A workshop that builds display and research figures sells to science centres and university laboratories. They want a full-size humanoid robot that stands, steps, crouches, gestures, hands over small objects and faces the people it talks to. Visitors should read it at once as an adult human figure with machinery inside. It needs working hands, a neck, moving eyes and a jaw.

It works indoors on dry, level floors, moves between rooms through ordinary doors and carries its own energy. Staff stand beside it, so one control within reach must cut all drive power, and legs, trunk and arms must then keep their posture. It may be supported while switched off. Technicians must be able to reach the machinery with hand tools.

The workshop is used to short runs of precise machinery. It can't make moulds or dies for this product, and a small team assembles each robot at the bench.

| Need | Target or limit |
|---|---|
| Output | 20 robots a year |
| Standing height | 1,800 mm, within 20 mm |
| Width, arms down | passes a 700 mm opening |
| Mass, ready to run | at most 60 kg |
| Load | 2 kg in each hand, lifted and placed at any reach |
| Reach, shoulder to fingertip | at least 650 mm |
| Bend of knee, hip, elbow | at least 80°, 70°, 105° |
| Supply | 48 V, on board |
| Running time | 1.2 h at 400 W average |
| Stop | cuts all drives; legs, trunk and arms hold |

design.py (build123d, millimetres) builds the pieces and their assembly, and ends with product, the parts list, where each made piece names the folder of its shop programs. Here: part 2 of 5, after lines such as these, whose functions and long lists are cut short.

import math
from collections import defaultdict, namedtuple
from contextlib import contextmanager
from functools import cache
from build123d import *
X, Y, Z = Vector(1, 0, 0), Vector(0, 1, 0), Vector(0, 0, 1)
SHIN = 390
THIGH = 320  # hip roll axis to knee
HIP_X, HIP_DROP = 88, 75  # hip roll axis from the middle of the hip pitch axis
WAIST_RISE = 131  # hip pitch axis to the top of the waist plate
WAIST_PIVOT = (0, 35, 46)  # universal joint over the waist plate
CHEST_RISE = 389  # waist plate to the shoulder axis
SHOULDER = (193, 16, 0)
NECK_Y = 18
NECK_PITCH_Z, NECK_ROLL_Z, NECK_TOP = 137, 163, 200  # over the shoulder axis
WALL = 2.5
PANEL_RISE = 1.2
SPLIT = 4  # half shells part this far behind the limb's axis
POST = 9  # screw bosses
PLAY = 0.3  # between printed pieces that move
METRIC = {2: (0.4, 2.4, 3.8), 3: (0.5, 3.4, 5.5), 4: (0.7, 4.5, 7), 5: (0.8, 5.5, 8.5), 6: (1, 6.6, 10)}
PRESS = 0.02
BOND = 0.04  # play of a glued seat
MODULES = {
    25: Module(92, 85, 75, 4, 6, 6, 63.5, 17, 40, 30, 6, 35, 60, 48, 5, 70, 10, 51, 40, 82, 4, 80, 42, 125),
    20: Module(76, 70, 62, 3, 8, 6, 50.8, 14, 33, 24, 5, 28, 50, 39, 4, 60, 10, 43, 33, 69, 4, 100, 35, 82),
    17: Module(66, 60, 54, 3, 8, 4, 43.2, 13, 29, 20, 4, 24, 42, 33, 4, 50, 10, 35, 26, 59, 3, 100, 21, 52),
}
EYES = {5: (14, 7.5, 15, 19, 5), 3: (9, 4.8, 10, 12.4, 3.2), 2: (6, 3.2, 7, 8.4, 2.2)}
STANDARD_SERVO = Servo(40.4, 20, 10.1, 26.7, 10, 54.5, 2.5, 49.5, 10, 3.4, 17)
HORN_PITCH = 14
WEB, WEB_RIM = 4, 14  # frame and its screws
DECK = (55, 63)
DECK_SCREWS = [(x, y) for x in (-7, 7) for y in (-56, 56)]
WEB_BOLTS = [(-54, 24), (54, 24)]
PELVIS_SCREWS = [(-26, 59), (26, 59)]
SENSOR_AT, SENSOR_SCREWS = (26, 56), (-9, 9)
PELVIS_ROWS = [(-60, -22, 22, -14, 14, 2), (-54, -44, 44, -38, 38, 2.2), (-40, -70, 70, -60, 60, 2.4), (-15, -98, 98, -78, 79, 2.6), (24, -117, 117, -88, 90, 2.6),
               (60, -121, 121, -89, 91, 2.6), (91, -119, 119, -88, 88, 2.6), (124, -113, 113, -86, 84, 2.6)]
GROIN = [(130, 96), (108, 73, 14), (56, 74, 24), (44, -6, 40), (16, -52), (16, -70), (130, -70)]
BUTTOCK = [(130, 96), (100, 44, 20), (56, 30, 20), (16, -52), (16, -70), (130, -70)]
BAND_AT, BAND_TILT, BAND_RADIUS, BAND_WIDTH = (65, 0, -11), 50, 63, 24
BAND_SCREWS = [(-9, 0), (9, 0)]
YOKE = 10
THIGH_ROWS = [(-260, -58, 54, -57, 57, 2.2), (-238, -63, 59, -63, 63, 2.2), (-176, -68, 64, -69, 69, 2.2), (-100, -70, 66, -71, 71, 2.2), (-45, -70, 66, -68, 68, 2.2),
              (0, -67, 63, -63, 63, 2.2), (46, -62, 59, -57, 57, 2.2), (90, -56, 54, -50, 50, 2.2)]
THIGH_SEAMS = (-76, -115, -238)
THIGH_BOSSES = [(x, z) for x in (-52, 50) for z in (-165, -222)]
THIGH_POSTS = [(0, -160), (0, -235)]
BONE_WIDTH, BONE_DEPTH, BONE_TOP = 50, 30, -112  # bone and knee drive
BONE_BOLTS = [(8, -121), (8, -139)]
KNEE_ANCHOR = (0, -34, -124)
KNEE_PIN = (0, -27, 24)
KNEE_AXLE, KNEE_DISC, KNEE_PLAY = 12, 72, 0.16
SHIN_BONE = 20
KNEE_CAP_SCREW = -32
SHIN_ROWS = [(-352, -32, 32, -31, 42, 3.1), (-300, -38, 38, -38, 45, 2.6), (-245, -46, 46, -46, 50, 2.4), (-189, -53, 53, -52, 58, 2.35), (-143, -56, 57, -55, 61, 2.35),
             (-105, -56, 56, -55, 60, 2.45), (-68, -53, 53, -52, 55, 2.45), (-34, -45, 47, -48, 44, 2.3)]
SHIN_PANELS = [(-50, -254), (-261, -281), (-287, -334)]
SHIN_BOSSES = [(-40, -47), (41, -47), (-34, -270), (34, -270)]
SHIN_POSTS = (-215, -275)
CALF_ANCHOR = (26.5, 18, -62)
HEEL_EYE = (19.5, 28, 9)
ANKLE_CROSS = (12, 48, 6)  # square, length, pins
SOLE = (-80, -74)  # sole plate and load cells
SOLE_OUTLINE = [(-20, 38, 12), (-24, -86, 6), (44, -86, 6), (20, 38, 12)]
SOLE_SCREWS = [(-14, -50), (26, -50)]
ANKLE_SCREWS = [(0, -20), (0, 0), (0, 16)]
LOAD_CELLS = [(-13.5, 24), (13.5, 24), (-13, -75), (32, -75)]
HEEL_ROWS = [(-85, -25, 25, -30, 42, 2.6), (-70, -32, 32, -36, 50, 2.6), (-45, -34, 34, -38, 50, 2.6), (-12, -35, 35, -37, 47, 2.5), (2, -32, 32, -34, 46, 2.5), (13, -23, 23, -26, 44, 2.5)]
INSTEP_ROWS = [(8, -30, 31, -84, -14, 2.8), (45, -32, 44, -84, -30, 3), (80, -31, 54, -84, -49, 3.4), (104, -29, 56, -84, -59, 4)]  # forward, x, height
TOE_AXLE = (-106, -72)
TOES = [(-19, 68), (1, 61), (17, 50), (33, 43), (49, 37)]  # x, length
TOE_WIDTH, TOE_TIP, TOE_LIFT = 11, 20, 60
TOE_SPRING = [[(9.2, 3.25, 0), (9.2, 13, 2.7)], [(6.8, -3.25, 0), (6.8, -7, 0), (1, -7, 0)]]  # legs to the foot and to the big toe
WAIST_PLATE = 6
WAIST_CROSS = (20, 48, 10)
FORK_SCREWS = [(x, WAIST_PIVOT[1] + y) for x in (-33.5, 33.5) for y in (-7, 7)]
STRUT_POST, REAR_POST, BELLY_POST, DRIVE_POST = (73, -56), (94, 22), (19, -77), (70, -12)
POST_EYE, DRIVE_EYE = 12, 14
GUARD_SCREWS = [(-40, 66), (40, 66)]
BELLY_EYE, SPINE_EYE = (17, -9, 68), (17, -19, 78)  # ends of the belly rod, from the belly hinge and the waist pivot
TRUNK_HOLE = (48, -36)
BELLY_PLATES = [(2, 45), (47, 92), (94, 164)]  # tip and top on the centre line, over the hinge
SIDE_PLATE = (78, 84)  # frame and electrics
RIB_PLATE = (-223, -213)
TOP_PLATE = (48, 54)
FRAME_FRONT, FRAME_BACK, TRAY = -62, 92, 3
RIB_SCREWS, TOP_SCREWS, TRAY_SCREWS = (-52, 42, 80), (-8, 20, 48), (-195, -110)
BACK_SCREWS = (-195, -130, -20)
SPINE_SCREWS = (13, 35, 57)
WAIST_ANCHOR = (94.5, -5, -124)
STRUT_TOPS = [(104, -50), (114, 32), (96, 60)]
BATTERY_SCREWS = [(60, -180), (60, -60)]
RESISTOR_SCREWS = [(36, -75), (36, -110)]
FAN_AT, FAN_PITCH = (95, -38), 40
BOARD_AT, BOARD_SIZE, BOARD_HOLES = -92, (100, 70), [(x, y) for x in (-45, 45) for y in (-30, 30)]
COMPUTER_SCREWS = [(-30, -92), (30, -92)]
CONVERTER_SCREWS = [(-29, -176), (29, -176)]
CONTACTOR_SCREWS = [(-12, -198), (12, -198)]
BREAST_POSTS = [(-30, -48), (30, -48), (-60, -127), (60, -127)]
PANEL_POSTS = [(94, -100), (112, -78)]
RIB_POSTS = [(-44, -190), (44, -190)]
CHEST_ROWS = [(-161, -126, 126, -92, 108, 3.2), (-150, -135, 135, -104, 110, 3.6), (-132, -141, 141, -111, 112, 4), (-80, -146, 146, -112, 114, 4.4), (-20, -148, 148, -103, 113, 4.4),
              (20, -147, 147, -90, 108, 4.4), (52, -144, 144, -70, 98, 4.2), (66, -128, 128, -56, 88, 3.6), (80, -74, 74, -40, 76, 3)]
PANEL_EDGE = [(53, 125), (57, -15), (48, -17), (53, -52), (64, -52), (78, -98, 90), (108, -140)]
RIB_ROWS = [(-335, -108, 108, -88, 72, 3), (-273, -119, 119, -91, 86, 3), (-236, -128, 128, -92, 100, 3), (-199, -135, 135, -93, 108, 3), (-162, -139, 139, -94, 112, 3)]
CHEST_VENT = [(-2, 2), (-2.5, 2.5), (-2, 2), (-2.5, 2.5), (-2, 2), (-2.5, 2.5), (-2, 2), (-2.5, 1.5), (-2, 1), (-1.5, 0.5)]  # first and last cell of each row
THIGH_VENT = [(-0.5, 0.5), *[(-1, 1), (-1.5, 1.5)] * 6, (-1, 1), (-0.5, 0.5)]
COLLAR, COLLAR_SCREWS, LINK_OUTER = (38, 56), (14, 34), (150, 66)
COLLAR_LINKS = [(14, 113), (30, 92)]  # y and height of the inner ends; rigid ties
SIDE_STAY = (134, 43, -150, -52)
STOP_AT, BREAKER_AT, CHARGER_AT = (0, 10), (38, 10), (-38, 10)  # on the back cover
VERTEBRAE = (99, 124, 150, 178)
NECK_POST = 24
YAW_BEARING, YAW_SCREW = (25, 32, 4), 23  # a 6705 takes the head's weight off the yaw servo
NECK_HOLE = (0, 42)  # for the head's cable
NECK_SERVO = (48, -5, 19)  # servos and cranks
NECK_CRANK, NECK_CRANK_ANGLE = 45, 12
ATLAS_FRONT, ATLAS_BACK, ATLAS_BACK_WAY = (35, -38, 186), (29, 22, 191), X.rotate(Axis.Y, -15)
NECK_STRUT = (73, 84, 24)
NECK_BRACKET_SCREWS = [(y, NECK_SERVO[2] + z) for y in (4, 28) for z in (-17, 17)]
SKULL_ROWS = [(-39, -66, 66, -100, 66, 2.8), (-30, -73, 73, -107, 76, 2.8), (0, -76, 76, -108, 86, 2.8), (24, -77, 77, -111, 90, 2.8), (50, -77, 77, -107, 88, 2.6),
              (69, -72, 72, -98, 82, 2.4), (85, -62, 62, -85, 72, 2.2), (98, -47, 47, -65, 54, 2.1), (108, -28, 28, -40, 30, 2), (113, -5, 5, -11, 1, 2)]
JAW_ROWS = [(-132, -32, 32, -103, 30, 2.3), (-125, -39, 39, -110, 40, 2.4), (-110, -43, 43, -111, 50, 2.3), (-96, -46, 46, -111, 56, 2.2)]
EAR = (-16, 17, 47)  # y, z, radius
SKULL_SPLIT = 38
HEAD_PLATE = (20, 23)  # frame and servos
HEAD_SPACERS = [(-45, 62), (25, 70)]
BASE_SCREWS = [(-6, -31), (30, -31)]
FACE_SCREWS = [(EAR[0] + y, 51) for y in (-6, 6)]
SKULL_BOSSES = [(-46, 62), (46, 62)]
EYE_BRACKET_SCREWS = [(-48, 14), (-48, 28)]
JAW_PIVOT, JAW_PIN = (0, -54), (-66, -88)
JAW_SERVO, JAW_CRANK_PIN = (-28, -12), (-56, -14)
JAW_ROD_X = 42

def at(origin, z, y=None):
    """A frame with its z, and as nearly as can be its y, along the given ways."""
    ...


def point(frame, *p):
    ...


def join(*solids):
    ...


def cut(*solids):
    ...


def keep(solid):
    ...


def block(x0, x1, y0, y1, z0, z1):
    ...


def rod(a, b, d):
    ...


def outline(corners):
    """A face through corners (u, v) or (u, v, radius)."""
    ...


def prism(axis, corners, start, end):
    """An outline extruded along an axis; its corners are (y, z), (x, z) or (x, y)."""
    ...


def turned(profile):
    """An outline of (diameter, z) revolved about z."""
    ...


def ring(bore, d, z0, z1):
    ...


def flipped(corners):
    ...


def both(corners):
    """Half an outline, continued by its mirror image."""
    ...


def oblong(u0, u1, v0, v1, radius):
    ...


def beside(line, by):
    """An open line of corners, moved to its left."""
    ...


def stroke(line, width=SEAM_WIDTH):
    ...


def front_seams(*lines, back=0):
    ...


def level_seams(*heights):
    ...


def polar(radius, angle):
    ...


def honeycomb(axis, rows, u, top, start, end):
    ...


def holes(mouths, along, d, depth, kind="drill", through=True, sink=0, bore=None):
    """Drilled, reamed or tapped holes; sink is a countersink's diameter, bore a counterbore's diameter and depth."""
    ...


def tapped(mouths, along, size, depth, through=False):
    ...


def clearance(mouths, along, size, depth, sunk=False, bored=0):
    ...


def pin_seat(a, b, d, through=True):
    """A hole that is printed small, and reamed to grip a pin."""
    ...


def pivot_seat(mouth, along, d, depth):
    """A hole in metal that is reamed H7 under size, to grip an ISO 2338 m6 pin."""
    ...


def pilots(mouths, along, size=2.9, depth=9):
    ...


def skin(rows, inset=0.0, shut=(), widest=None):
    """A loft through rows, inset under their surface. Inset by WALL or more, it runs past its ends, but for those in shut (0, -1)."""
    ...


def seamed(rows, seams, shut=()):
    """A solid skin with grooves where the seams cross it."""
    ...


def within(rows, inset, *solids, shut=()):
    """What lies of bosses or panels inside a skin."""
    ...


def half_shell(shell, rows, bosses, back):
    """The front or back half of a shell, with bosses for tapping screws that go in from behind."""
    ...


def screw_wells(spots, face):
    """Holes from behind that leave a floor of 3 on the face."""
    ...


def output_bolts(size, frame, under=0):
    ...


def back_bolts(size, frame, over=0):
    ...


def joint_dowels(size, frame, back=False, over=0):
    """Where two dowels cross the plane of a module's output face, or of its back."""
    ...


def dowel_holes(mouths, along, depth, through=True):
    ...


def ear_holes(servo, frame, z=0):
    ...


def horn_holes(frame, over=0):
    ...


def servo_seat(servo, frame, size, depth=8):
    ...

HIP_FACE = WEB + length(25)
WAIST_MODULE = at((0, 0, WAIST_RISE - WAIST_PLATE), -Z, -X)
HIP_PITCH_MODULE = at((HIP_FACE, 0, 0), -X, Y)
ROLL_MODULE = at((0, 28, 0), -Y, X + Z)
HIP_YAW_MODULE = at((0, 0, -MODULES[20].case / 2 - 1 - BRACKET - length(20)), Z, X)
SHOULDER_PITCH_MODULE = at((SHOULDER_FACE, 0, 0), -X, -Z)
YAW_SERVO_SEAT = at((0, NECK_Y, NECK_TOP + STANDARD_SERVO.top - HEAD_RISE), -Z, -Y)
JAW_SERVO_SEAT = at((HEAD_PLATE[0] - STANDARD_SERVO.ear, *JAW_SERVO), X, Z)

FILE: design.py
def make_hip_web():
    r = MODULES[25].case / 2
    with BuildPart() as web:
        with BuildSketch(Plane.YZ):
            add(outline(both([(r, -r, r - 0.1), (r, 4, 7), (63, 16), (63, DECK[0]), (22, DECK[0]), (22, 40, 6.5)])))
        extrude(amount=WEB)
        with BuildSketch(Plane.YZ):
            add(outline(both([(63, 16), (63, DECK[0]), (26, DECK[0]), (26, 30)])))
            Circle(r + 0.1, mode=Mode.SUBTRACT)
        extrude(amount=WEB_RIM)
        cut(prism("x", oblong(-7, 7, -7, 60, 6.5), 0, WEB))  # cable way to the tube
        clearance(back_bolts(25, HIP_PITCH_MODULE, WEB), X, 4, WEB, sunk=True)
        dowel_holes([(WEB, s * p.Y, p.Z) for s in (-1, 1) for p in joint_dowels(25, HIP_PITCH_MODULE, back=True)], -X, WEB)  # a pair for each side of the body
        clearance([(WEB_RIM, y, z) for y, z in WEB_BOLTS], -X, 5, WEB_RIM)
        tapped([(x, y, DECK[0]) for x, y in DECK_SCREWS if x > 0], -Z, 6, 14)
    return web.part


def make_inertial_sensor():
    with BuildPart() as sensor:
        join(block(-12, 12, -8, 8, 0, 3), block(-5.5, 5.5, -8, 8, 3, 14))
        clearance([(x, 0, 3) for x in SENSOR_SCREWS], -Z, 3, 3)
    return sensor.part


@cache
def pelvis_shell():
    with BuildPart() as shell:
        seams = front_seams([(-55, 126), (-38, 80, 200), (0, 18, 17), (38, 80, 200), (55, 126)], [(0, 126), (0, -52)], [(-60, 24), (60, 24)], [(61, 126), (64, 60)], [(-61, 126), (-64, 60)], back=-20)
        flutes = [prism("y", [(x - 7, 126), (x - 4, 104, 3.5), (x + 4, 104, 3.5), (x + 7, 126)], -150, 0) for x in (-BELLY_POST[0], BELLY_POST[0])]
        seamed(PELVIS_ROWS, seams + flutes, shut=[0])
        cut(skin(PELVIS_ROWS, WALL, shut=[0]))
    return shell.part


def make_pelvis_front():
    with BuildPart() as shell:
        join(pelvis_shell())
        keep(block(-200, 200, -200, SPLIT, -100, 200))
        cut(prism("y", GROIN, -150, 10), prism("y", flipped(GROIN), -150, 10))
        cut(*[rod((s * 18, 0, 0), (s * 130, 0, 0), 142) for s in (-1, 1)])
        join(*within(PELVIS_ROWS, WALL / 2, *[block(x - 6, x + 6, -100, -52, DECK[0] - 9, DECK[0]) for x, _ in PELVIS_SCREWS], shut=[0]))
        pilots([(x, -58, DECK[0]) for x, _ in PELVIS_SCREWS], -Z)
    return shell.part


def make_pelvis_back():
    with BuildPart() as shell:
        join(pelvis_shell())
        keep(block(-200, 200, SPLIT + PLAY, 200, -100, 200))
        cut(prism("y", BUTTOCK, 0, 150), prism("y", flipped(BUTTOCK), 0, 150))
        cut(*[rod((s * 18, 0, 0), (s * 130, 0, 0), 142) for s in (-1, 1)])
        join(*within(PELVIS_ROWS, WALL / 2, *[rod((x, 66, z), (x, 110, z), POST + 1) for x, z in PELVIS_SCREWS], shut=[0]))
        screw_wells(PELVIS_SCREWS, 66)
    return shell.part


# ---------------------------------------------------------------- Hip and thigh


def make_left_hip_yoke():
    roll = Pos(HIP_X, 0, -HIP_DROP) * ROLL_MODULE
    face = roll.position.Y
    with BuildPart() as yoke:
        join(prism("x", [(-30, -30, 29.9), (face + YOKE, -30), (face + YOKE, 30), (-30, 30, 29.9)], HIP_FACE, HIP_FACE + YOKE))
        join(prism("y", [(HIP_FACE, 30), (HIP_FACE, -HIP_DROP - 25, 18), (HIP_X + 26, -HIP_DROP - 25, 24), (HIP_X + 26, -HIP_DROP + 12, 30), (HIP_FACE + YOKE, 30)], face, face + YOKE))
        clearance(output_bolts(25, HIP_PITCH_MODULE, YOKE), -X, 5, YOKE, bored=2)
        clearance(output_bolts(20, roll * Rot(0, 0, 15), YOKE), -Y, 4, YOKE, bored=2)
        holes([(HIP_FACE + YOKE, 0, 0)], -X, 10, YOKE)
        tapped([(HIP_FACE + YOKE, y, z) for y, z in BAND_SCREWS], -X, 3, YOKE, through=True)
    return yoke.part.clean()


@cache
def make_left_hip_band():
    """The slanted band, on two spokes from a ribbed dome that covers the yoke's screws."""
    frame, face = Pos(BAND_AT) * Rot(0, -BAND_TILT, 0), HIP_FACE + YOKE
    d, half = 2 * BAND_RADIUS, BAND_WIDTH / 2
    with BuildPart() as band:
        join(frame * turned([(d - 8, -half), (d, -half), (d, half - 4), (d + 2, half - 3), (d + 2, half), (d - 8, half)]))
        studs = [frame * Rot(0, 0, angle) * at((BAND_RADIUS, 0, -1), X) for angle in range(-165, 180, 30)]
        cut(*[place * ring(7, 13, -1.6, 2) for place in studs])
        join(at((face, 0, 0), X) * turned([(9, 0), (30, 0), (30, 4), (60, 4), (60, 8), (54, 9), (54, 12), (46, 13), (46, 16), (34, 19), (9, 20)]))
        join(*[rod((face + 4.5, y, 27.5), point(frame, *polar(BAND_RADIUS - 3, angle), 6), 10) for y, angle in ((-7, -24), (6, 17))])
        cut(block(0, 20, -80, 80, -90, 90), block(0, 130, -80, 80, -90, -61), rod((0, 0, 0), (HIP_FACE, 0, 0), 97), block(HIP_FACE, 100, 27, 39, -40, 31))
        cut(*[at((face, y, z), X) * turned([(0, -1), (3.4, -1), (3.4, 3), (6.4, 3), (6.4, 60), (0, 60)]) for y, z in BAND_SCREWS])
    return band.part


def make_thigh_cap():
    top, (_, y, z), half = HIP_YAW_MODULE.position.Z, KNEE_ANCHOR, BONE_WIDTH / 2
    with BuildPart() as cap:
        join(prism("z", both([(16, y - 8), (16, -27, 7), (half + 6, -14), (half + 6, 16), (14, 26, 8)]), BONE_TOP, top))
        for s in (-1, 1):
            join(block(s * half, s * (half + 6), -10, 16, BONE_TOP - 34, BONE_TOP), block(s * 7.5, s * 16, y - 8, y + 7, z - 7, BONE_TOP))
        clearance(output_bolts(20, HIP_YAW_MODULE, 8), Z, 4, 8, bored=4.2)
        clearance([(half + 6, *bolt) for bolt in BONE_BOLTS], -X, 5, BONE_WIDTH + 12)
        clearance([(16, y, z)], -X, 5, 8.5)
        tapped([(-16, y, z)], X, 5, 8.5, through=True)
        holes([(0, 0, BONE_TOP)], Z, 10, 8)
    return cap.part.clean()


def make_thigh_bone():
    """A channel, open to the front for the knee drive, that ends in the knee's fork."""
    half, deep = BONE_WIDTH / 2, BONE_DEPTH / 2
    with BuildPart() as bone:
        join(block(-half, half, -deep, deep, -THIGH - 14, BONE_TOP))
        cut(prism("y", oblong(4 - half, half - 4, -THIGH - 30, BONE_TOP + 20, 6), -deep, 2))
        cut(prism("y", oblong(4 - half, half - 4, -THIGH + 62, BONE_TOP - 36, 6.5), -deep, deep - 5))
        cut(prism("y", oblong(4 - half, half - 4, -THIGH - 30, -THIGH + 33, 6.5), -deep, deep))
        holes([(half, 0, -THIGH)], -X, KNEE_AXLE, BONE_WIDTH, "ream")
        clearance([(half, *bolt) for bolt in BONE_BOLTS], -X, 5, BONE_WIDTH)
        tapped([(x, deep, z) for x, z in THIGH_POSTS], -Y, 3, 5, through=True)
    return bone.part


@cache
def thigh_shell():
    with BuildPart() as shell:
        seamed(THIGH_ROWS, level_seams(*THIGH_SEAMS))
        cut(skin(THIGH_ROWS, WALL))
        cut(prism("y", [(-90, -39), (-66, -39, 10), (52, 84, 6), (90, 84), (90, 120), (-90, 120)], -100, 100))
        cut(*honeycomb("x", THIGH_VENT, SPLIT + 2, -4, 30, 90))
    return shell.part


@cache
def make_left_thigh_front():
    with BuildPart() as shell:
        half_shell(thigh_shell(), THIGH_ROWS, THIGH_BOSSES, back=False)
    return shell.part


@cache
def make_left_thigh_back():
    with BuildPart() as shell:
        half_shell(thigh_shell(), THIGH_ROWS, THIGH_BOSSES, back=True)
        join(*within(THIGH_ROWS, WALL / 2, *[prism("y", oblong(x - 12, x + 12, z - 5, z + 5, 4), BONE_DEPTH / 2, 90) for x, z in THIGH_POSTS]))
        screw_wells(THIGH_POSTS, BONE_DEPTH / 2)
    return shell.part


# ---------------------------------------------------------------- Knee and shin


def make_knee_axle():
    half, d = BONE_WIDTH / 2, KNEE_AXLE + PRESS / 2
    with BuildPart() as axle:
        join(turned([(0, -half), (d - 1, -half), (d, 0.5 - half), (d, half - 0.5), (d - 1, half), (0, half)]))
        for s in (-1, 1):
            tapped([(0, 0, s * half)], Z * -s, 4, 9)
    return axle.part


def make_knee_spacer():
    """Its flange is the knee's thrust face."""
    bore, long = KNEE_AXLE + 0.2, BONE_WIDTH / 2 - 4 - (SHIN_BONE + KNEE_PLAY) / 2
    with BuildPart() as spacer:
        join(turned([(bore, 0), (27, 0), (27, 2.5), (16, 2.5), (16, long), (bore, long)]))
    return spacer.part


def make_knee_disc():
    d = KNEE_DISC
    with BuildPart() as disc:
        join(turned([(4.5, 0), (44, 0), (44, -3.5), (d, -3.5, 1), (d, 9, 3), (d - 12, 11), (d - 14, 8), (d - 20, 8), (d - 22, 11), (d - 30, 11), (d - 32, 8), (d - 40, 8), (d - 42, 11), (18, 11), (16, 5), (4.5, 5)]))
        cut(block(-BONE_DEPTH / 2 - PLAY, BONE_DEPTH / 2 + PLAY, 0, 50, -5, 0))
    return disc.part


def make_shin_bone():
    half, (_, y, z), gap = SHIN_BONE / 2, KNEE_PIN, ANKLE_CROSS[0] / 2
    with BuildPart() as bone:
        with BuildSketch(Plane.YZ):
            add(outline([(-10, -SHIN - 10, 9.9), (10, -SHIN - 10, 9.9), (10, -320, 60), (-4, -200, 60), (-4, -78, 7), (26, -69, 6), (26, -52, 6), (18, -36, 20), (18, 18, 17), (-12, 18, 7), (y - 1, z + 11, 6), (y - 9, z + 2, 6),
                         (-28, 4, 20), (-28, -280, 60), (-10, -345, 60)]))
        extrude(amount=half, both=True)
        for s in (-1, 1):
            cut(prism("x", [(-45, 9), (-17, 9, 6.5), (-9, 18, 6.5), (-9, 45), (-45, 45)], s * 4.9, s * half))  # the nose runs between the knee link's blades
            cut(prism("x", oblong(-23, -9, -200, -50, 6.5), s * 2, s * half))
        holes([(half, 0, 0)], -X, 24 + BOND, SHIN_BONE, "ream")  # seat of an NKI 12/20
        cut(prism("y", oblong(-gap, gap, -SHIN - 20, -SHIN + 22, 5.2), -30, 30))
        holes([(4.9, y, z)], -X, 8, 9.8, "ream")  # seat of a wrapped bush
        pivot_seat((half, 0, -SHIN), -X, ANKLE_CROSS[2], SHIN_BONE)
        clearance([(half, *CALF_ANCHOR[1:])], -X, 5, SHIN_BONE)
        clearance([(0, 7, h) for h in SHIN_POSTS], -Y, 3, 35, bored=25)
        tapped([(0, -28, KNEE_CAP_SCREW)], Y, 3, 8)
    return bone.part


def make_ball_seat(long):
    """Spreads the pressure of a rod end's ball over the aluminium behind it."""
    with BuildPart() as seat:
        join(turned([(5.2, 0), (16, 0), (16, 2), (9, long), (5.2, long)]))
    return seat.part


def make_knee_cap():
    with BuildPart() as cap:
        join(prism("x", [(-16, 26), (-31, 22, 6), (-38, 0, 40), (-33, -24, 10), (-31, -38), (-16, -38)], -20.5, 20.5))
        for s in (-1, 1):
            join(rod((s * 2, -35, -14), (s * 12, -35, -14), 13), prism("x", [(-39, -14), (-36, -38), (-30, -38), (-30, -14)], s * 4, s * 11))
        cut(block(-10.2, 10.2, -28, 0, -50, 40), prism("x", [(-28, 0), (-33, 13), (-45, 15), (-45, 40), (0, 40), (0, 0)], -11.6, 11.6))
        cut(rod((0, -40, KNEE_CAP_SCREW), (0, -20, KNEE_CAP_SCREW), 3.4), rod((0, -45, KNEE_CAP_SCREW), (0, -30, KNEE_CAP_SCREW), 6.4))
    return cap.part


@cache
def shin_shell():
    with BuildPart() as shell:
        seamed(SHIN_ROWS, level_seams(-347))
        halves = [[(s * 0.5, top), (s * 9.5, top, 7), (s * 9.5, foot, 7), (s * 0.5, foot)] for top, foot in SHIN_PANELS for s in (-1, 1)]
        join(*within(SHIN_ROWS, -PANEL_RISE, *[prism("y", half, -90, -10) for half in halves]))
        cut(skin(SHIN_ROWS, WALL))
        cut(prism("x", [(8, -30), (30, -44, 30), (52, -72), (80, -72), (80, -30)], -80, 80))  # hollow of the knee
    return shell.part


@cache
def make_left_shin_front():
    with BuildPart() as shell:
        half_shell(shin_shell(), SHIN_ROWS, SHIN_BOSSES, back=False)
        join(*within(SHIN_ROWS, WALL / 2, *[prism("y", oblong(-9, 9, z - 5, z + 5, 4), -90, -28) for z in SHIN_POSTS]))
        pilots([(0, -28, z) for z in SHIN_POSTS], -Y, depth=11)
    return shell.part


@cache
def make_left_shin_back():
    with BuildPart() as shell:
        half_shell(shin_shell(), SHIN_ROWS, SHIN_BOSSES, back=True)
    return shell.part


# ---------------------------------------------------------------- Foot


def make_ankle_block():
    gap, (x, y, z) = ANKLE_CROSS[1] / 2, HEEL_EYE
    half = x - EYES[5][2] / 2
    with BuildPart() as ankle:
        with BuildSketch(Plane.YZ):
            add(outline([(-31, SOLE[1]), (34, SOLE[1]), (34, z + 6, 4), (gap, z + 6, 2), (gap, -17, 6.5), (-gap, -17, 6.5), (-gap, 7), (-31, 7, 3)]))
            add(outline(oblong(-22, 25, -56, -26, 8)), mode=Mode.SUBTRACT)
        extrude(amount=half, both=True)
        pivot_seat((0, -31, 0), Y, ANKLE_CROSS[2], 65)
        tapped([(half, y, z)], -X, 5, 2 * half, through=True)
        tapped([(u, v, SOLE[1]) for u, v in ANKLE_SCREWS], Z, 5, 12)
    return ankle.part


def make_sole_plate():
    thick = SOLE[1] - SOLE[0]
    with BuildPart() as sole:
        with BuildSketch():
            add(outline(SOLE_OUTLINE))
        extrude(amount=thick / 2, both=True)
        clearance([(x, y, thick / 2) for x, y in ANKLE_SCREWS], -Z, 5, thick)
        clearance([(x, y, thick / 2) for x, y in SOLE_SCREWS], -Z, 3, thick)
        tapped([(x, y, thick / 2) for x, y in LOAD_CELLS], -Z, 4, thick, through=True)
    return sole.part


def make_load_cell():
    with BuildPart() as cell:
        join(turned([(0, -8), (12, -8), (14, -6), (14, 0), (4, 0), (4, 5.5), (0, 5.5)]))
    return cell.part


def toe_slot():
    """The room of a toe's root, about the axle: its tail stops under the ceiling, its back on the slope."""
    a, b = [Vector(y, 5).rotate(Axis.Z, -TOE_LIFT) for y in (0, -30)]
    return [(15, -20), (15, 3), (a.X, 3), (a.X, a.Y), (b.X, b.Y), (-30, b.Y), (-30, -20)]


@cache
def make_left_foot():
    (y, z), forward = TOE_AXLE, Plane.XZ.location
    with BuildPart() as foot:
        grooves = [prism("z", stroke([(0.45 * x - 6, -42), (x + 8, -100)], 2.4), -66, 0) for x, _ in TOES[:4]]
        join(forward * skin(INSTEP_ROWS))
        cut(*grooves)
        join(forward * skin(INSTEP_ROWS, 1.5))
        join(skin(HEEL_ROWS))
        ball_of_foot = prism("x", oblong(y - 15, y + 15, z - 15, z + 15, 14.8), -31, 59)
        join(ball_of_foot.fillet(4, ball_of_foot.edges().filter_by(Plane.YZ)))
        cut(prism("z", oblong(-20, 20, -31.5, 39, 9), -90, 20), block(-13, 13, -32, 35, -90, 20), prism("z", [(u * 1.03, v * 1.01, r) for u, v, r in SOLE_OUTLINE], -90, SOLE[1]))
        cut(prism("y", oblong(-13.5, 13.5, -12, 40, 11), -60, -20), prism("x", oblong(16, 40, -3, 40, 10), -50, 50))  # throat, and windows for the heel screws
        cut(prism("x", [(-22, -75), (-22, -36), (-30, -36), (-82, -62), (-82, -75)], -8, 19.5), block(-16, 35, -79, -71, -75, -67))  # room for the load cells' leads
        for x, _ in TOES:
            walls = x - TOE_WIDTH / 2 - PLAY, x + TOE_WIDTH / 2 + PLAY + 4.6 * (x == TOES[0][0])
            cut(Pos(0, y, z) * prism("x", toe_slot(), *walls), rod((walls[0], y, z), (walls[1], y, z), 19))
        cut(rod((-40, y, z), (70, y, z), 5 + PLAY))
        pilots([(u, v, SOLE[1]) for u, v in SOLE_SCREWS], Z)
    return foot.part


def make_toe(number):
    reach = TOES[number - 1][1] - TOE_TIP
    with BuildPart() as toe:
        with BuildSketch(Plane.YZ):
            Circle(9)
            add(outline([(13, 3), (0, 3), (0, 5), (-reach, 5, 2), (-reach, -11, 2), (0, -8), (13, -1)]))
            if number == 1:
                with Locations(TOE_SPRING[1][-1][1:]):
                    Circle(0.5, mode=Mode.SUBTRACT)
        extrude(amount=TOE_WIDTH / 2, both=True)
        join(block(-3, 3, -reach - 8, -reach, -9, -3))
        pin_seat((-TOE_WIDTH / 2, 0, 0), (TOE_WIDTH / 2, 0, 0), 5)
    return toe.part


def make_toe_tip(width):
    half = width / 2
    rows = [(0, 1 - half, half - 1, -8, 8, 2.6), (7, -half, half, -9.5, 9, 2.4), (14, 0.6 - half, half - 0.6, -9, 7, 2.3), (18, 3 - half, half - 3, -6.5, 4, 2), (TOE_TIP, -2, 2, -3, 0, 2)]
    with BuildPart() as tip:
        join(Plane.XZ.location * skin(rows))
        cut(block(-3.15, 3.15, -8.5, 1, -3.15, 3.15), prism("z", oblong(3 - half, half - 3, -25, -9, 2), 6, 12))  # socket and nail
    return tip.part


# ---------------------------------------------------------------- Waist


def make_waist_plate():
    posts = [(s * x, y, -WAIST_PLATE) for x, y in (STRUT_POST, BELLY_POST, REAR_POST) for s in (-1, 1)]
    with BuildPart() as plate:
        with BuildSketch():
            add(outline(both([(55, -86, 90), (113, -48, 50), (113, 46, 50), (55, 84, 90)])))
        extrude(amount=-WAIST_PLATE)
        clearance(output_bolts(25, Pos(0, 0, -WAIST_RISE) * WAIST_MODULE, WAIST_PLATE), -Z, 5, WAIST_PLATE, sunk=True)
        holes([(s * TRUNK_HOLE[0], TRUNK_HOLE[1], 0) for s in (-1, 1)], -Z, 12, WAIST_PLATE)
        tapped([(x, y, 0) for x, y in FORK_SCREWS], -Z, 5, WAIST_PLATE, through=True)
        tapped([(x, y, 0) for x, y in GUARD_SCREWS], -Z, 3, WAIST_PLATE, through=True)
        clearance(posts, Z, 4, WAIST_PLATE, sunk=True)
        clearance([(s * DRIVE_POST[0], DRIVE_POST[1] + y, -WAIST_PLATE) for s in (-1, 1) for y in (-9, 9)], Z, 5, WAIST_PLATE, sunk=True)
    return plate.part


def make_strut_post():
    with BuildPart() as post:
        with BuildSketch(Plane.YZ):
            add(outline(both([(6, 0), (6, POST_EYE + 5, 5)])))
        extrude(amount=5, both=True)
        holes([(5, 0, POST_EYE)], -X, 3, 10, "ream")
        tapped([(0, 0, 0)], Z, 4, 7.2)
    return post.part


def make_drive_post():
    with BuildPart() as post:
        with BuildSketch(Plane.YZ):
            add(outline(both([(15, 0), (15, DRIVE_EYE + 7, 10)])))
        extrude(amount=6, both=True)
        tapped([(6, 0, DRIVE_EYE)], -X, 5, 12, through=True)
        tapped([(0, y, 0) for y in (-9, 9)], Z, 5, 11.5)
    return post.part


def make_waist_fork():
    gap, drop = WAIST_CROSS[0] / 2, WAIST_PIVOT[2]
    with BuildPart() as fork:
        with BuildSketch(Plane.YZ):
            add(outline(both([(13, -drop), (13, 13, 12.9)])))
        extrude(amount=24, both=True)
        join(prism("y", both([(40, -drop), (40, 12 - drop), (24, 12 - drop, 4.2), (24, -20)]), -13, 13))
        cut(prism("y", oblong(-gap, gap, -26, 30, 6.5), -20, 20))
        pivot_seat((24, 0, 0), -X, WAIST_CROSS[2], 48)
        clearance([(x, y - WAIST_PIVOT[1], 12 - drop) for x, y in FORK_SCREWS], -Z, 5, 12, bored=2)
    return fork.part.clean()


def make_spine():
    gap, top = WAIST_CROSS[1] / 2, CHEST_RISE + RIB_PLATE[0] - WAIST_PIVOT[2]
    with BuildPart() as spine:
        with BuildSketch(Plane.YZ):
            add(outline(both([(gap, 24, 6.5), (gap, -10), (gap + 10, -10, 3), (gap + 10, 34, 20), (24, 62, 40), (32, top)])))
            add(outline(oblong(-13, 13, 38, top - 26, 10)), mode=Mode.SUBTRACT)
        extrude(amount=12, both=True)
        pivot_seat((0, -gap - 10, 0), Y, WAIST_CROSS[2], 2 * gap + 20)
        tapped([(12, *SPINE_EYE[1:])], -X, 3, 8)
        tapped([(0, y - WAIST_PIVOT[1], top) for y in SPINE_SCREWS], -Z, 6, 14.5)
    return spine.part


def make_lumbar_guard():
    rows = [(0, -108, 108, -78, 80, 2.6), (35, -104, 104, -78, 86, 2.6), (72, -98, 98, -78, 96, 2.6)]
    with BuildPart() as guard:
        join(skin(rows))
        cut(skin(rows, WALL + 0.5))
        join(*within(rows, WALL / 2, block(-50, 50, 60, 90, -1, 3)))
        keep(prism("y", both([(96, -1), (62, 56, 60), (20, 70, 40)]), 30, 120))
        clearance([(x, y, 3) for x, y in GUARD_SCREWS], -Z, 3, 3)
    return guard.part


def make_belly_strip():
    """Carries the belly plates; a rod from the spine leans it with the chest."""
    x, y, z = BELLY_EYE
    with BuildPart() as strip:
        with BuildSketch(Plane.YZ):
            Circle(5)
            add(outline([(0, -4), (0, 4), (-16, 13, 4), (-16, 110), (-19, 150), (-22, 150), (-22, 8, 4)]))
            Circle((3 + PLAY) / 2, mode=Mode.SUBTRACT)
        extrude(amount=BELLY_POST[0] - 5 - PLAY, both=True)
        join(prism("x", [(-19, z - 9), (y + 4.5, z - 4, 4), (y + 4.5, z + 4, 4), (-19, z + 9)], 0, x - EYES[3][2] / 2))
        pilots([(x - EYES[3][2] / 2, y, z)], -X, depth=10)
    return strip.part


def make_belly_plate(number):
    tip, top = BELLY_PLATES[number - 1]
    half = 45 + 1.5 * number
    with BuildPart() as plate:
        join(prism("z", both([(1.8, -32), (1.8, -31), (52, -22), (52, -19), (16, -25), (16, -22)]), tip, top + 20))
        keep(prism("y", both([(0, tip), (half, tip + 15, 6 * (number == 1)), *([(half, top, 14)] if number == 3 else [(half, top + 15), (0, top)])]), -40, 0))
    return plate.part


# ---------------------------------------------------------------- Chest frame

SIDE_X = sum(SIDE_PLATE) / 2

TRAY_FRONT = FRAME_FRONT - TRAY


def make_rib_plate():
    (low, top), (front, _), (side, _), (rear, _) = RIB_PLATE, *STRUT_TOPS
    with BuildPart() as plate:
        with BuildSketch(Plane.XY.offset(low)):
            add(outline(both([(front, -58, 3), (front, -42), (60, -42, 22), (60, 25, 22), (side, 25), (side, 40, 3), (rear, 44, 9), (rear, 70, 10), (86, 88, 6)])))
            for corners in (oblong(-36, 36, -40, -4, 10), oblong(20, 66, 38, 76, 8), oblong(-66, -20, 38, 76, 8)):
                add(outline(corners), mode=Mode.SUBTRACT)
        extrude(amount=top - low)
        clearance([(0, y, top) for y in SPINE_SCREWS], -Z, 6, top - low, bored=6.5)
        clearance([(s * SIDE_X, y, top) for s in (-1, 1) for y in RIB_SCREWS], -Z, 3, top - low)
        for s in (-1, 1):
            tapped([(s * x, y, (low + top) / 2) for x, y in STRUT_TOPS], X * -s, 3, 8)
    return plate.part


def make_side_plate():
    half, low, top = (SIDE_PLATE[1] - SIDE_PLATE[0]) / 2, RIB_PLATE[1], TOP_PLATE[0]
    module = [(p.Y, p.Z) for p in back_bolts(17, Pos(SHOULDER) * SHOULDER_PITCH_MODULE)]
    with BuildPart() as plate:
        with BuildSketch(Plane.YZ):
            add(outline([(FRAME_FRONT, low), (-42, low), (-36, -134, 10), (26, -134, 10), (28, low), (FRAME_BACK, low), (FRAME_BACK, 28, 10), (70, top), (-20, top), (FRAME_FRONT, -10, 20)]))
            for corners in (oblong(-48, 22, -108, -42, 12), oblong(46, 78, -165, -78, 12)):
                add(outline(corners), mode=Mode.SUBTRACT)
        extrude(amount=half, both=True)
        clearance([(half, y, z) for y, z in [*module, NECK_STRUT[1:]]], -X, 3, 2 * half)
        dowel_holes([(half, p.Y, p.Z) for p in joint_dowels(17, Pos(SHOULDER) * SHOULDER_PITCH_MODULE, back=True)], -X, 2 * half)
        holes([(half, *SHOULDER[1:])], -X, 10, 2 * half)
        clearance([(half, y, z) for y, z in BATTERY_SCREWS], -X, 4, 2 * half)
        tapped([(half, y, z) for y, z in RESISTOR_SCREWS + NECK_BRACKET_SCREWS], -X, 3, 2 * half, through=True)
        clearance([(half, *WAIST_ANCHOR[1:])], -X, 5, 2 * half)
        tapped([(0, y, low) for y in RIB_SCREWS], Z, 3, 8)
        tapped([(0, y, top) for y in TOP_SCREWS], -Z, 3, 8)
        tapped([(0, FRAME_FRONT, z) for z in TRAY_SCREWS], Y, 3, 8)
        tapped([(0, FRAME_BACK, z) for z in BACK_SCREWS], -Y, 3, 8)
    return plate.part


def make_top_plate():
    low, top = TOP_PLATE
    with BuildPart() as plate:
        with BuildSketch(Plane.XY.offset(low)):
            add(outline(both([(40, -2, 7), (46, -16, 4), (90, -16, 6), (100, 6, 10), (157, 6, 6), (157, 38, 6), (100, 38, 10), (90, 56, 6)])))
        extrude(amount=top - low)
        clearance([(s * SIDE_X, y, top) for s in (-1, 1) for y in TOP_SCREWS], -Z, 3, top - low, sunk=True)
        clearance([(x, NECK_Y, top) for x in (-5, 5)], -Z, 4, top - low)
        tapped([(s * LINK_OUTER[0], y, top) for s in (-1, 1) for y, _ in COLLAR_LINKS], -Z, 3, top - low, through=True)
        clearance([(s * sum(COLLAR) / 2, y, top) for s in (-1, 1) for y in COLLAR_SCREWS], -Z, 3, top - low)
        holes([(*NECK_HOLE, top)], -Z, 12, top - low)
    return plate.part


def fan_screws(s):
    return [(s * FAN_AT[0] + k * FAN_PITCH / 2, FAN_AT[1] + s * k * FAN_PITCH / 2) for k in (-1, 1)]


def make_electronics_tray():
    sides = [(s * x, z) for s in (-1, 1) for x, z in PANEL_POSTS + [(SIDE_X, h) for h in TRAY_SCREWS]]
    board = [(x, BOARD_AT + z) for x, z in BOARD_HOLES]
    with BuildPart() as tray:
        with BuildSketch():
            add(outline(both([(88, -206, 4), (88, -125, 10), (122, -78, 10), (122, -11, 4), (68, -11, 4), (58, -40, 6)])))
            with Locations(*[(s * FAN_AT[0], FAN_AT[1]) for s in (-1, 1)]):
                Circle(22, mode=Mode.SUBTRACT)
            with Locations(*sides, *BREAST_POSTS, *RIB_POSTS, *COMPUTER_SCREWS, *CONVERTER_SCREWS, *CONTACTOR_SCREWS):
                Circle(METRIC[3][1] / 2, mode=Mode.SUBTRACT)
            with Locations((-66, -89), (66, -89), (-60, -165), (60, -165)):
                SlotOverall(50, 16, rotation=90, mode=Mode.SUBTRACT)  # cable ways
            add(outline(oblong(-16, 16, -158, -136, 6)), mode=Mode.SUBTRACT)
        extrude(amount=TRAY)
        tapped([(x, z, TRAY) for x, z in board + fan_screws(1) + fan_screws(-1)], -Z, 3, TRAY, through=True)
    return tray.part


def make_power_board():
    with BuildPart() as board:
        with BuildSketch():
            Rectangle(*BOARD_SIZE)
            with Locations(*BOARD_HOLES):
                Circle(1.6, mode=Mode.SUBTRACT)
        extrude(amount=1.6)
    return board.part


def make_case(width, height, depth, screws):
    """A bought electronic unit with two tapped holes in its base."""
    with BuildPart() as case:
        with BuildSketch():
            RectangleRounded(width, height, 3)
        extrude(amount=depth)
        tapped([(x, 0, 0) for x, _ in screws], Z, 3, 6)
    return case.part


def make_battery():
    with BuildPart() as battery:
        join(prism("x", oblong(28, FRAME_BACK, RIB_PLATE[1], -28, 5), -SIDE_PLATE[0], SIDE_PLATE[0]))
        for s in (-1, 1):
            tapped([(s * SIDE_PLATE[0], y, z) for y, z in BATTERY_SCREWS], X * -s, 4, 8)
    return battery.part


def make_fan():
    with BuildPart() as fan:
        with BuildSketch():
            RectangleRounded(50, 50, 4)
            Circle(23.5, mode=Mode.SUBTRACT)
            Circle(11)
            with PolarLocations(17, 8):
                Rectangle(15, 3)
            with GridLocations(FAN_PITCH, FAN_PITCH, 2, 2):
                Circle(1.7, mode=Mode.SUBTRACT)
        extrude(amount=10)
    return fan.part


def make_brake_resistor():
    with BuildPart() as resistor:
        join(Pos(28, 14, 0) * turned([(0, -138), *[(d, -138 + 6 * k + h) for k in range(12) for d, h in ((24, 0), (24, 4), (21, 4), (21, 6))], (0, -66)]))
        join(*[prism("z", [(0, 26), (22, 8), (26, 12), (2, 30), (2, 41), (0, 41)], z - 5, z + 5) for _, z in RESISTOR_SCREWS])
        clearance([(2, y, z) for y, z in RESISTOR_SCREWS], -X, 3, 2)
    return resistor.part


def make_panel_fitting():
    """The main breaker or the charging socket."""
    with BuildPart() as fitting:
        join(turned([(0, -28), (16, -28), (16, 0), (20, 0), (20, 3, 1), (12, 3), (12, 2), (0, 2)]))
    return fitting.part


def make_stop_button():
    with BuildPart() as button:
        join(turned([(0, -28), (16, -28), (16, 0), (22, 0), (22, 8), (30, 10), (30, 18, 4), (0, 20)]))
    return button.part


# ---------------------------------------------------------------- Chest shells


@cache
def chest_shell():
    lines = [[(0, -11), (11, -12, 12), (35, -48, 60), (43, -90, 100), (43, -165)], [(44, -80), (88, -122)], [(3.5, -14), (3.5, -165)], [(0, -92), (42, -78), (150, -78)]]
    across = [[(-92, -119), (92, -119)], [(-110, -141), (110, -141)], [(-150, 15), (-56, 8), (56, 8), (150, 15)], [(-150, 49), (150, 49)]]
    with BuildPart() as shell:
        seamed(CHEST_ROWS, front_seams(*lines, *map(flipped, lines), *across, back=-45), shut=[-1])
        cut(skin(CHEST_ROWS, WALL, shut=[-1]))
    return shell.part


def breast_zone(gap):
    edge = beside(PANEL_EDGE, gap)
    return both([(edge[-1][0], -170), *edge[::-1]])


def panel_posts(rows, spots):
    join(*within(rows, WALL / 2, *[rod((x, TRAY_FRONT, z), (x, -130, z), POST) for x, z in spots]))
    pilots([(x, TRAY_FRONT, z) for x, z in spots], -Y)


def make_breast_panel():
    with BuildPart() as panel:
        join(chest_shell())
        keep(prism("y", breast_zone(-1.5), -150, SPLIT))
        join(*[prism("x", [(-54, 66), (-24, 96), (-14, 114), (-4, 120), (SPLIT, 121), (SPLIT, 76), (-36, 76)], s * COLLAR[0], s * 51) for s in (-1, 1)])  # collar
        cut(prism("z", oblong(-37, 37, -50, 30, 6), 55, 130), *[block(-25, 25, -90, -52, z, z + 2.2) for z in (53, 57, 61)])
        cut(prism("y", both([(0, -151), (9, -163)]), -130, -60))
        panel_posts(CHEST_ROWS, BREAST_POSTS)
    return panel.part


@cache
def make_left_chest_panel():
    with BuildPart() as panel:
        join(chest_shell())
        keep(prism("x", [(-130, -140), (-99, -140), (-80, -80, 100), (-58, -15, 100), (-38, 56, 8), (SPLIT, 58), (SPLIT, 100), (-130, 100)], 40, 160))
        cut(prism("y", breast_zone(1.5), -150, 20))
        cut(*honeycomb("y", CHEST_VENT, 101, 6, -130, -60), prism("z", [(64, -60, 3), (126, -48, 2), (64, -14, 3)], 55, 100))
        panel_posts(CHEST_ROWS, PANEL_POSTS)
    return panel.part


def make_back_cover():
    spots, (x, y, low, high), edge = [(s * SIDE_X, z) for s in (-1, 1) for z in BACK_SCREWS[1:]], SIDE_STAY, SPLIT + PLAY
    with BuildPart() as cover:
        join(chest_shell())
        keep(prism("x", [(y + 7, -170), (130, -170), (130, 100), (edge, 100), (edge, 58), (58, 58), (58, 40), (62, 10), (62, -20), (y + 7, -40)], -160, 160))
        cut(prism("z", both([(71, 0), (71, 88, 6), (30, 88, 6), (28, 70, 6)]), 50, 130), *[block(s * 132, s * 160, 0, 56, 50, 90) for s in (-1, 1)])
        join(*within(CHEST_ROWS, WALL / 2, *[rod((u, FRAME_BACK, z), (u, 130, z), POST + 1) for u, z in spots], *[rod((s * x, y + 7, high), (s * x, 130, high), POST) for s in (-1, 1)]))
        fittings = STOP_AT, BREAKER_AT, CHARGER_AT
        join(*[rod((u, 104, z), (u, 113, z), 30) for u, z in fittings], *[rod((s * x, y + 7, low), (s * x, y + 19, low), POST + 2) for s in (-1, 1)])
        cut(*[rod((u, 90, z), (u, 120, z), 16.3) for u, z in fittings], *[prism("y", oblong(-50, 50, z, z + 4, 1.9), 100, 130) for z in range(-120, -40, 12)])
        screw_wells(spots, FRAME_BACK)
        pilots([(s * x, y + 7, z) for s in (-1, 1) for z in (low, high)], Y, depth=8)
    return cover.part


def make_collar_tower():
    half, foot = (COLLAR[1] - COLLAR[0]) / 2, TOP_PLATE[1]
    with BuildPart() as tower:
        with BuildSketch(Plane.YZ):
            add(outline([(SPLIT + PLAY, foot), (40, foot), (39, 96, 10), (21, 121, 8), (SPLIT + PLAY, 121)]))
            with Locations(*COLLAR_LINKS):
                Circle(2.6, mode=Mode.SUBTRACT)
        extrude(amount=half, both=True)
        pilots([(0, y, foot) for y in COLLAR_SCREWS], Z)
    return tower.part


def make_stay(span, drop, feet):
    """A tie with a ball at each end, from the origin to (0, span, -drop); feet are the heights of the balls over their screwed faces."""
    end = Vector(0, span, -drop)
    with BuildPart() as stay:
        join(at((0, 0, 0), end, X) * turned([(0, 3), (6.5, 3), (6.5, 9), (11, 16), (11, 0.6 * end.length), (6.5, 0.6 * end.length + 1), (6.5, end.length - 3), (0, end.length - 3)]))
        for centre, foot in zip((Vector(), end), feet):
            if foot:
                join(Pos(centre) * turned([(0, -foot), (10, -foot), (10, -6), (14, -4, 2), (14, 7, 4), (0, 7)]))
                cut(Pos(centre) * turned([(0, -20), (3.4, -20), (3.4, 3), (6, 3), (6, 8), (0, 8)]))
            else:
                join(at(centre, Y) * turned([(0, -13), (4, -13), (5, -12.5), (5, -7), (14, -7, 3), (14, 7, 4), (0, 7)]))  # with a peg for the collar
    return stay.part


def make_collar_link(number):
    return make_stay(LINK_OUTER[0] - COLLAR[1] - 7, COLLAR_LINKS[number - 1][1] - LINK_OUTER[1], (0, LINK_OUTER[1] - TOP_PLATE[1]))


def make_side_stay():
    return make_stay(SIDE_STAY[3] - SIDE_STAY[2], 0, (7, 7))


@cache
def rib_shell():
    lines = [[(37, -160), (29, -210)], [(50, -229), (74, -220), (100, -275)], [(74, -221), (70, -330)], [(117, -160), (101, -275)]]
    hatch = [prism("x", oblong(-58, -4, -231, -183, 5), s * 100, s * 160) - prism("x", oblong(-56, -6, -229, -185, 3), s * 90, s * 170) for s in (-1, 1)]
    with BuildPart() as shell:
        seamed(RIB_ROWS, front_seams(*lines, *map(flipped, lines), back=-40) + hatch)
        cut(skin(RIB_ROWS, WALL))
    return shell.part


def make_rib_front():
    with BuildPart() as shell:
        join(rib_shell())
        keep(prism("y", both([(49, -206, 16), (62, -326, 3), (73, -325, 4), (77, -280, 24), (104, -273), (150, -273), (150, -172), (128, -172), (112, -160)]), -130, 25))
        panel_posts(RIB_ROWS, RIB_POSTS)
    return shell.part


def make_rib_back():
    spots = [(s * SIDE_X, BACK_SCREWS[0]) for s in (-1, 1)]
    with BuildPart() as shell:
        join(rib_shell())
        keep(prism("x", [(25 + PLAY, -273), (120, -255), (120, -150), (50, -150), (50, -172), (25 + PLAY, -172)], -160, 160))
        join(*within(RIB_ROWS, WALL / 2, *[rod((x, FRAME_BACK, z), (x, 130, z), POST + 3) for x, z in spots]))
        screw_wells(spots, FRAME_BACK)
    return shell.part


# ---------------------------------------------------------------- Neck


def make_neck_post():
    half, foot = NECK_POST / 2, TOP_PLATE[1] - NECK_PITCH_Z
    with BuildPart() as post:
        with BuildSketch(Plane.YZ):
            add(outline(both([(6, foot), (6, 6, 5.9)])))
        extrude(amount=half, both=True)
        cut(block(-6.05, 6.05, -10, 10, -10, 10))
        pivot_seat((half, 0, 0), -X, 4, NECK_POST)
        tapped([(x, 0, foot) for x in (-5, 5)], Z, 4, 11.5)
    return post.part


def make_neck_link():
    rise = NECK_ROLL_Z - NECK_PITCH_Z
    with BuildPart() as link:
        with BuildSketch(Plane.YZ):
            add(outline(both([(6, -6, 5.9), (6, rise + 5)])))
        extrude(amount=6, both=True)
        holes([(6, 0, 0)], -X, 4.05, 12, "ream")
        holes([(0, -6, rise)], Y, 4.05, 12, "ream")
    return link.part


def vertebra():
    join(prism("x", oblong(-14, 14, -5, 5, 4), -16, 16))
    join(*[at((0, 0, 0), X * s) * turned([(0, 13), (13, 13), (13, 17), (11, 17), (11, 18.5), (14, 18.5), (14, 29, 5), (0, 29)]) for s in (-1, 1)])


def make_vertebra(width):
    with BuildPart() as bone:
        vertebra()
        cut(block(-(width + PLAY) / 2, (width + PLAY) / 2, -6 - PLAY / 2, 6 + PLAY / 2, -10, 10))
    return bone.part


def make_neck_disc():
    with BuildPart() as disc:
        with BuildSketch():
            RectangleRounded(38, 24, 8)
            Rectangle(NECK_POST, 12, mode=Mode.SUBTRACT)
        extrude(amount=10)
    return disc.part


def make_atlas():
    """The top vertebra, with horns for the four rods and a seat for the yaw servo's horn."""
    top = NECK_TOP - NECK_ROLL_Z
    with BuildPart() as atlas:
        with Locations((0, 0, VERTEBRAE[3] - NECK_ROLL_Z)):
            vertebra()
        join(*[prism("y", both([(5.5, -5.5, 5.4), (5.5, 12)]), s * 6.2, s * 11) for s in (-1, 1)], ring(0, YAW_BEARING[0] - PLAY, 16, top))
        for centre, out in ((ATLAS_FRONT, X), (ATLAS_BACK, ATLAS_BACK_WAY)):
            x, y, z = Vector(centre) - Z * NECK_ROLL_Z - out * (EYES[3][2] / 2)
            for s in (-1, 1):
                face, inward = Vector(s * x, y, z), Vector(-s * out.X, 0, -out.Z)
                join(rod(face, face + inward * (x - 4), 8.6), rod(face + inward * (x - 10), (s * 10, math.copysign(8, y), 16), 10.4 if y < 0 else 7))
                pilots([face], inward, depth=10)
        pin_seat((0, -11, 0), (0, 11, 0), 4)
        cut(*[at((x, 0, top), -Z) * turned([(0, 0), (3.4, 0), (3.4, 4), (6, 4), (6, 30), (0, 30)]) for x in (-HORN_PITCH / 2, HORN_PITCH / 2)])
    return atlas.part


def make_link_rod(long):
    with BuildPart() as push_rod:
        join(turned([(0, 0), (6, 0), (7, 0.5), (7, long - 0.5), (6, long), (0, long)]))
        tapped([(0, 0, 0)], Z, 3, 8)
        tapped([(0, 0, long)], -Z, 3, 8)
    return push_rod.part


def make_neck_crank():
    with BuildPart() as crank:
        with BuildSketch():
            add(outline(both([(4.5, -NECK_CRANK - 5, 4), (9, 13, 7)])))
        extrude(amount=4)
        clearance([(0, y, 4) for y in (-HORN_PITCH / 2, HORN_PITCH / 2)], -Z, 3, 4)
        tapped([(0, -NECK_CRANK, 4)], -Z, 3, 4, through=True)
    return crank.part


def make_neck_servo_mount():
    depth = SIDE_PLATE[0] - NECK_SERVO[0]
    with BuildPart() as mount:
        join(block(-13, 13, -19, 39, 4 - depth, 0), block(-21, 21, 4.5, 37.5, -depth, 3 - depth), block(-13, 13, 4.5, 37.5, -depth, 5 - depth))
        cut(*[block(s * 13.5, s * 22, 15, 27, -depth, 4 - depth) for s in (-1, 1)])  # way of the arm's cable
        servo_seat(STANDARD_SERVO, Pos(), 2.9)
        cut(rod((0, -20, -12), (0, 0, -12), 5))
        clearance([(z - NECK_SERVO[2], y - NECK_SERVO[1], -depth) for y, z in NECK_BRACKET_SCREWS], Z, 3, 3)
    return mount.part.clean()


# ---------------------------------------------------------------- Head


def make_head_base():
    half, low = HEAD_PLATE[0], YAW_SERVO_SEAT.position.Z
    with BuildPart() as base:
        join(prism("y", both([(13, low), (half, low + 14), (half, -25)]), -12, 38), block(-13, 13, -22, 0, low, -44))
        join(rod((-43.7, *JAW_PIVOT), (43.7, *JAW_PIVOT), 12), block(-YAW_SCREW - 4, YAW_SCREW + 4, NECK_Y - 8, NECK_Y + 8, low, low + 10))
        pilots([(s * YAW_SCREW, NECK_Y, low) for s in (-1, 1)], Z, depth=8)
        servo_seat(STANDARD_SERVO, YAW_SERVO_SEAT, 2.9)
        cut(block(-9, 9, 8, 28, low, 0))
        for s in (-1, 1):
            pilots([(s * half, y, z) for y, z in BASE_SCREWS], X * -s)
            pin_seat((s * 43.7, *JAW_PIVOT), (s * 31, *JAW_PIVOT), 4, through=False)
    return base.part


def make_yaw_bearing_holder():
    (_, d, width), top = YAW_BEARING, STANDARD_SERVO.top
    pillar = [(12, 5), (d / 2 - 1, 3), (d / 2 + 1, -2), (d / 2 + 3, -2), (d / 2 + 3, top - 6), (YAW_SCREW + 4, top - 6), (YAW_SCREW + 4, top), (12, top)]
    with BuildPart() as holder:
        join(ring(d - 2, d + 6.4, -width, 4), prism("y", pillar, -8, 8), prism("y", flipped(pillar), -8, 8))
        cut(ring(0, d + PLAY, -width, 0))  # the bearing is bedded in epoxy, in line with the servo
        clearance([(s * YAW_SCREW, 0, top) for s in (-1, 1)], -Z, 3, 6)
    return holder.part


def make_head_plate():
    (y, z), half = JAW_SERVO, (HEAD_PLATE[1] - HEAD_PLATE[0]) / 2
    with BuildPart() as plate:
        with BuildSketch():
            add(outline([(36, -37, 4), (36, 78, 10), (-52, 70, 8), (-54, 6, 4), (-43, 0, 4), (-43, -32, 6), (-12, -37, 4)]))
            add(outline(oblong(y - 10.3, y + 10.3, z - 10.4, z + 30.6, 0.5)), mode=Mode.SUBTRACT)
            add(outline(oblong(-4, 26, -18, 40, 10)), mode=Mode.SUBTRACT)
            with Locations(*HEAD_SPACERS, *BASE_SCREWS, *EYE_BRACKET_SCREWS):
                Circle(METRIC[3][1] / 2, mode=Mode.SUBTRACT)
        extrude(amount=half, both=True)
        tapped([(u, v, half) for u, v in FACE_SCREWS + [(p.Y, p.Z) for p in ear_holes(STANDARD_SERVO, JAW_SERVO_SEAT)]], -Z, 3, 2 * half, through=True)
    return plate.part


def make_jaw_crank():
    """A bail on the jaw servo's horn that works both cheek rods."""
    face, tip = JAW_SERVO_SEAT.position.X + STANDARD_SERVO.top, JAW_CRANK_PIN
    with BuildPart() as crank:
        join(rod((face, *JAW_SERVO), (face + 4, *JAW_SERVO), 22), prism("x", stroke([JAW_SERVO, tip], 7), face, face + 4))
        join(rod((2.2 - JAW_ROD_X, *tip), (JAW_ROD_X - 2.2, *tip), 8))
        clearance(horn_holes(JAW_SERVO_SEAT), X, 3, 4)
        cut(*[rod((s * (JAW_ROD_X - 10), *tip), (s * JAW_ROD_X, *tip), 3 - PRESS) for s in (-1, 1)])
    return crank.part


def make_cheek_rod():
    long = math.dist(JAW_PIN, JAW_CRANK_PIN)
    with BuildPart() as link:
        join(*[rod((-2, 0, z), (2, 0, z), 8) for z in (0, long)])
        join(turned([(0, 2), (3.4, 2), (3.4, 7), (7, 12), (7, long - 20), (3.4, long - 14), (3.4, long - 2), (0, long - 2)]))
        cut(*[rod((-3, 0, z), (3, 0, z), 3 + PLAY) for z in (0, long)])
    return link.part


def make_headed_pin():
    with BuildPart() as pin:
        join(turned([(0, -12), (3, -12), (3, 0), (5.4, 0), (5.4, 1.8, 1.2), (0, 1.8)]))
    return pin.part


def tooth_arch(grow):
    return [(-26.5 - grow, -71), (-24 - grow, -106 - grow, 21 + grow), (24 + grow, -106 - grow, 21 + grow), (26.5 + grow, -71)]


def make_tooth_row():
    with BuildPart() as row:
        join(prism("z", stroke(tooth_arch(0), 8), 0, 4))
        join(prism("z", stroke(tooth_arch(5.4), 4), 1, 8), prism("z", stroke(tooth_arch(8), 2.4), 2.5, 6.5))  # lip
        for x, y, turn in both([(3.6, -106, 0), (10.6, -104.6, 20), (16.8, -101.2, 40), (21.6, -95.8, 58), (24.6, -89, 76), (25.6, -81.6, 86), (26.2, -74.6, 86)]):
            join(Pos(x, y, 0) * Rot(0, 0, math.copysign(turn, x)) * prism("y", both([(3.1, 3), (3.1, 13, 1.6)]), -2, 2))
    return row.part


def make_jaw():
    y, z = JAW_PIVOT
    with BuildPart() as jaw:
        seamed(JAW_ROWS, front_seams(*[[(x, -90), (x * 1.1, -124)] for x in (-26, -14, 14, 26)], back=-60) + level_seams(-123.5) + [rod((x, -130, -118), (x, -60, -118), 4) for x in (-15.5, 15.5)], shut=[0])
        cut(skin(JAW_ROWS, 3, shut=[0]))
        join(*within(JAW_ROWS, 1.5, block(-60, 60, -120, -60, -99, -90)))
        keep(prism("x", [(-120, -140), (-79, -133, 20), (-47, -112.5, 4), (-56, -90), (-120, -90)], -60, 60))
        for s in (-1, 1):
            join(prism("x", [(-53, -97), (-53, -108, 2), (-28, -104, 12), (y + 11, z - 4), (y - 10, z + 6)], s * 44, s * 48), at((s * 44, y, z), X * s) * turned([(0, 0), (29, 0), (29, 8, 3), (0, 8)]))
            join(prism("x", oblong(JAW_PIN[0] - 4, JAW_PIN[0] + 4, -98, JAW_PIN[1] + 4, 1.5), s * (JAW_ROD_X - 8), s * (JAW_ROD_X - 2.2)))
            join(prism("z", [(s * 36.5, -72), (s * 41, -54.5), (s * 44.5, -52), (s * 48, -52)], -105, -97))
            cut(rod((s * 30, *JAW_PIN), (s * 45, *JAW_PIN), 3 - PRESS))
        cut(rod((-60, y, z), (60, y, z), 4 + PLAY))
    return jaw.part


@cache
def skull():
    y, z, r = EAR
    lines = [[(37, 20), (37, 120)], [(14, -20), (36, -20), (36, -40)], [(0, 33), (80, 33)], [(8, 12), (8, 25)]]
    forehead = prism("y", both([(13, 24), (30, 36, 3), (31, 85, 6), (0, 91)]), -150, -30) - prism("y", both([(12.4, 26), (28, 37, 2), (29, 83.4, 4), (0, 89)]), -160, -20)
    with BuildPart() as shell:
        seams = front_seams(*lines[1:], *map(flipped, lines[1:]), back=-66) + [block(s * 36.4, s * 37.6, -150, 150, 18, 120) for s in (-1, 1)]
        diamonds = [prism("x", [(-56, 68), (-47, 58), (-38, 68), (-45, 78)], s * 45, s * 90) for s in (-1, 1)]
        seamed(SKULL_ROWS, [*seams, *diamonds, forehead, block(-90, 90, -76, -74.8, -45, 84)], shut=[0, -1])
        cut(skin(SKULL_ROWS, WALL, shut=[0, -1]))
        rims = within(SKULL_ROWS, -2, *[at((s * 50, y, z), X * s) * ring(2 * r - 2, 2 * r + 10, 0, 40) for s in (-1, 1)], shut=[0, -1])
        join(*[rim - skin(SKULL_ROWS, 4, shut=[0, -1]) for rim in rims])
        cut(rod((-90, y, z), (90, y, z), 2 * r), prism("z", oblong(-53, 53, -72, 42, 8), -50, -33))
        join(*within(SKULL_ROWS, WALL / 2, *[prism("y", stroke([(x, h), (1.6 * x, 1.6 * h)], 4), SKULL_SPLIT - 10, SKULL_SPLIT + 3) + rod((x, SKULL_SPLIT - 10, h), (x, 100, h), POST) for x, h in SKULL_BOSSES], shut=[0, -1]))
    return shell.part
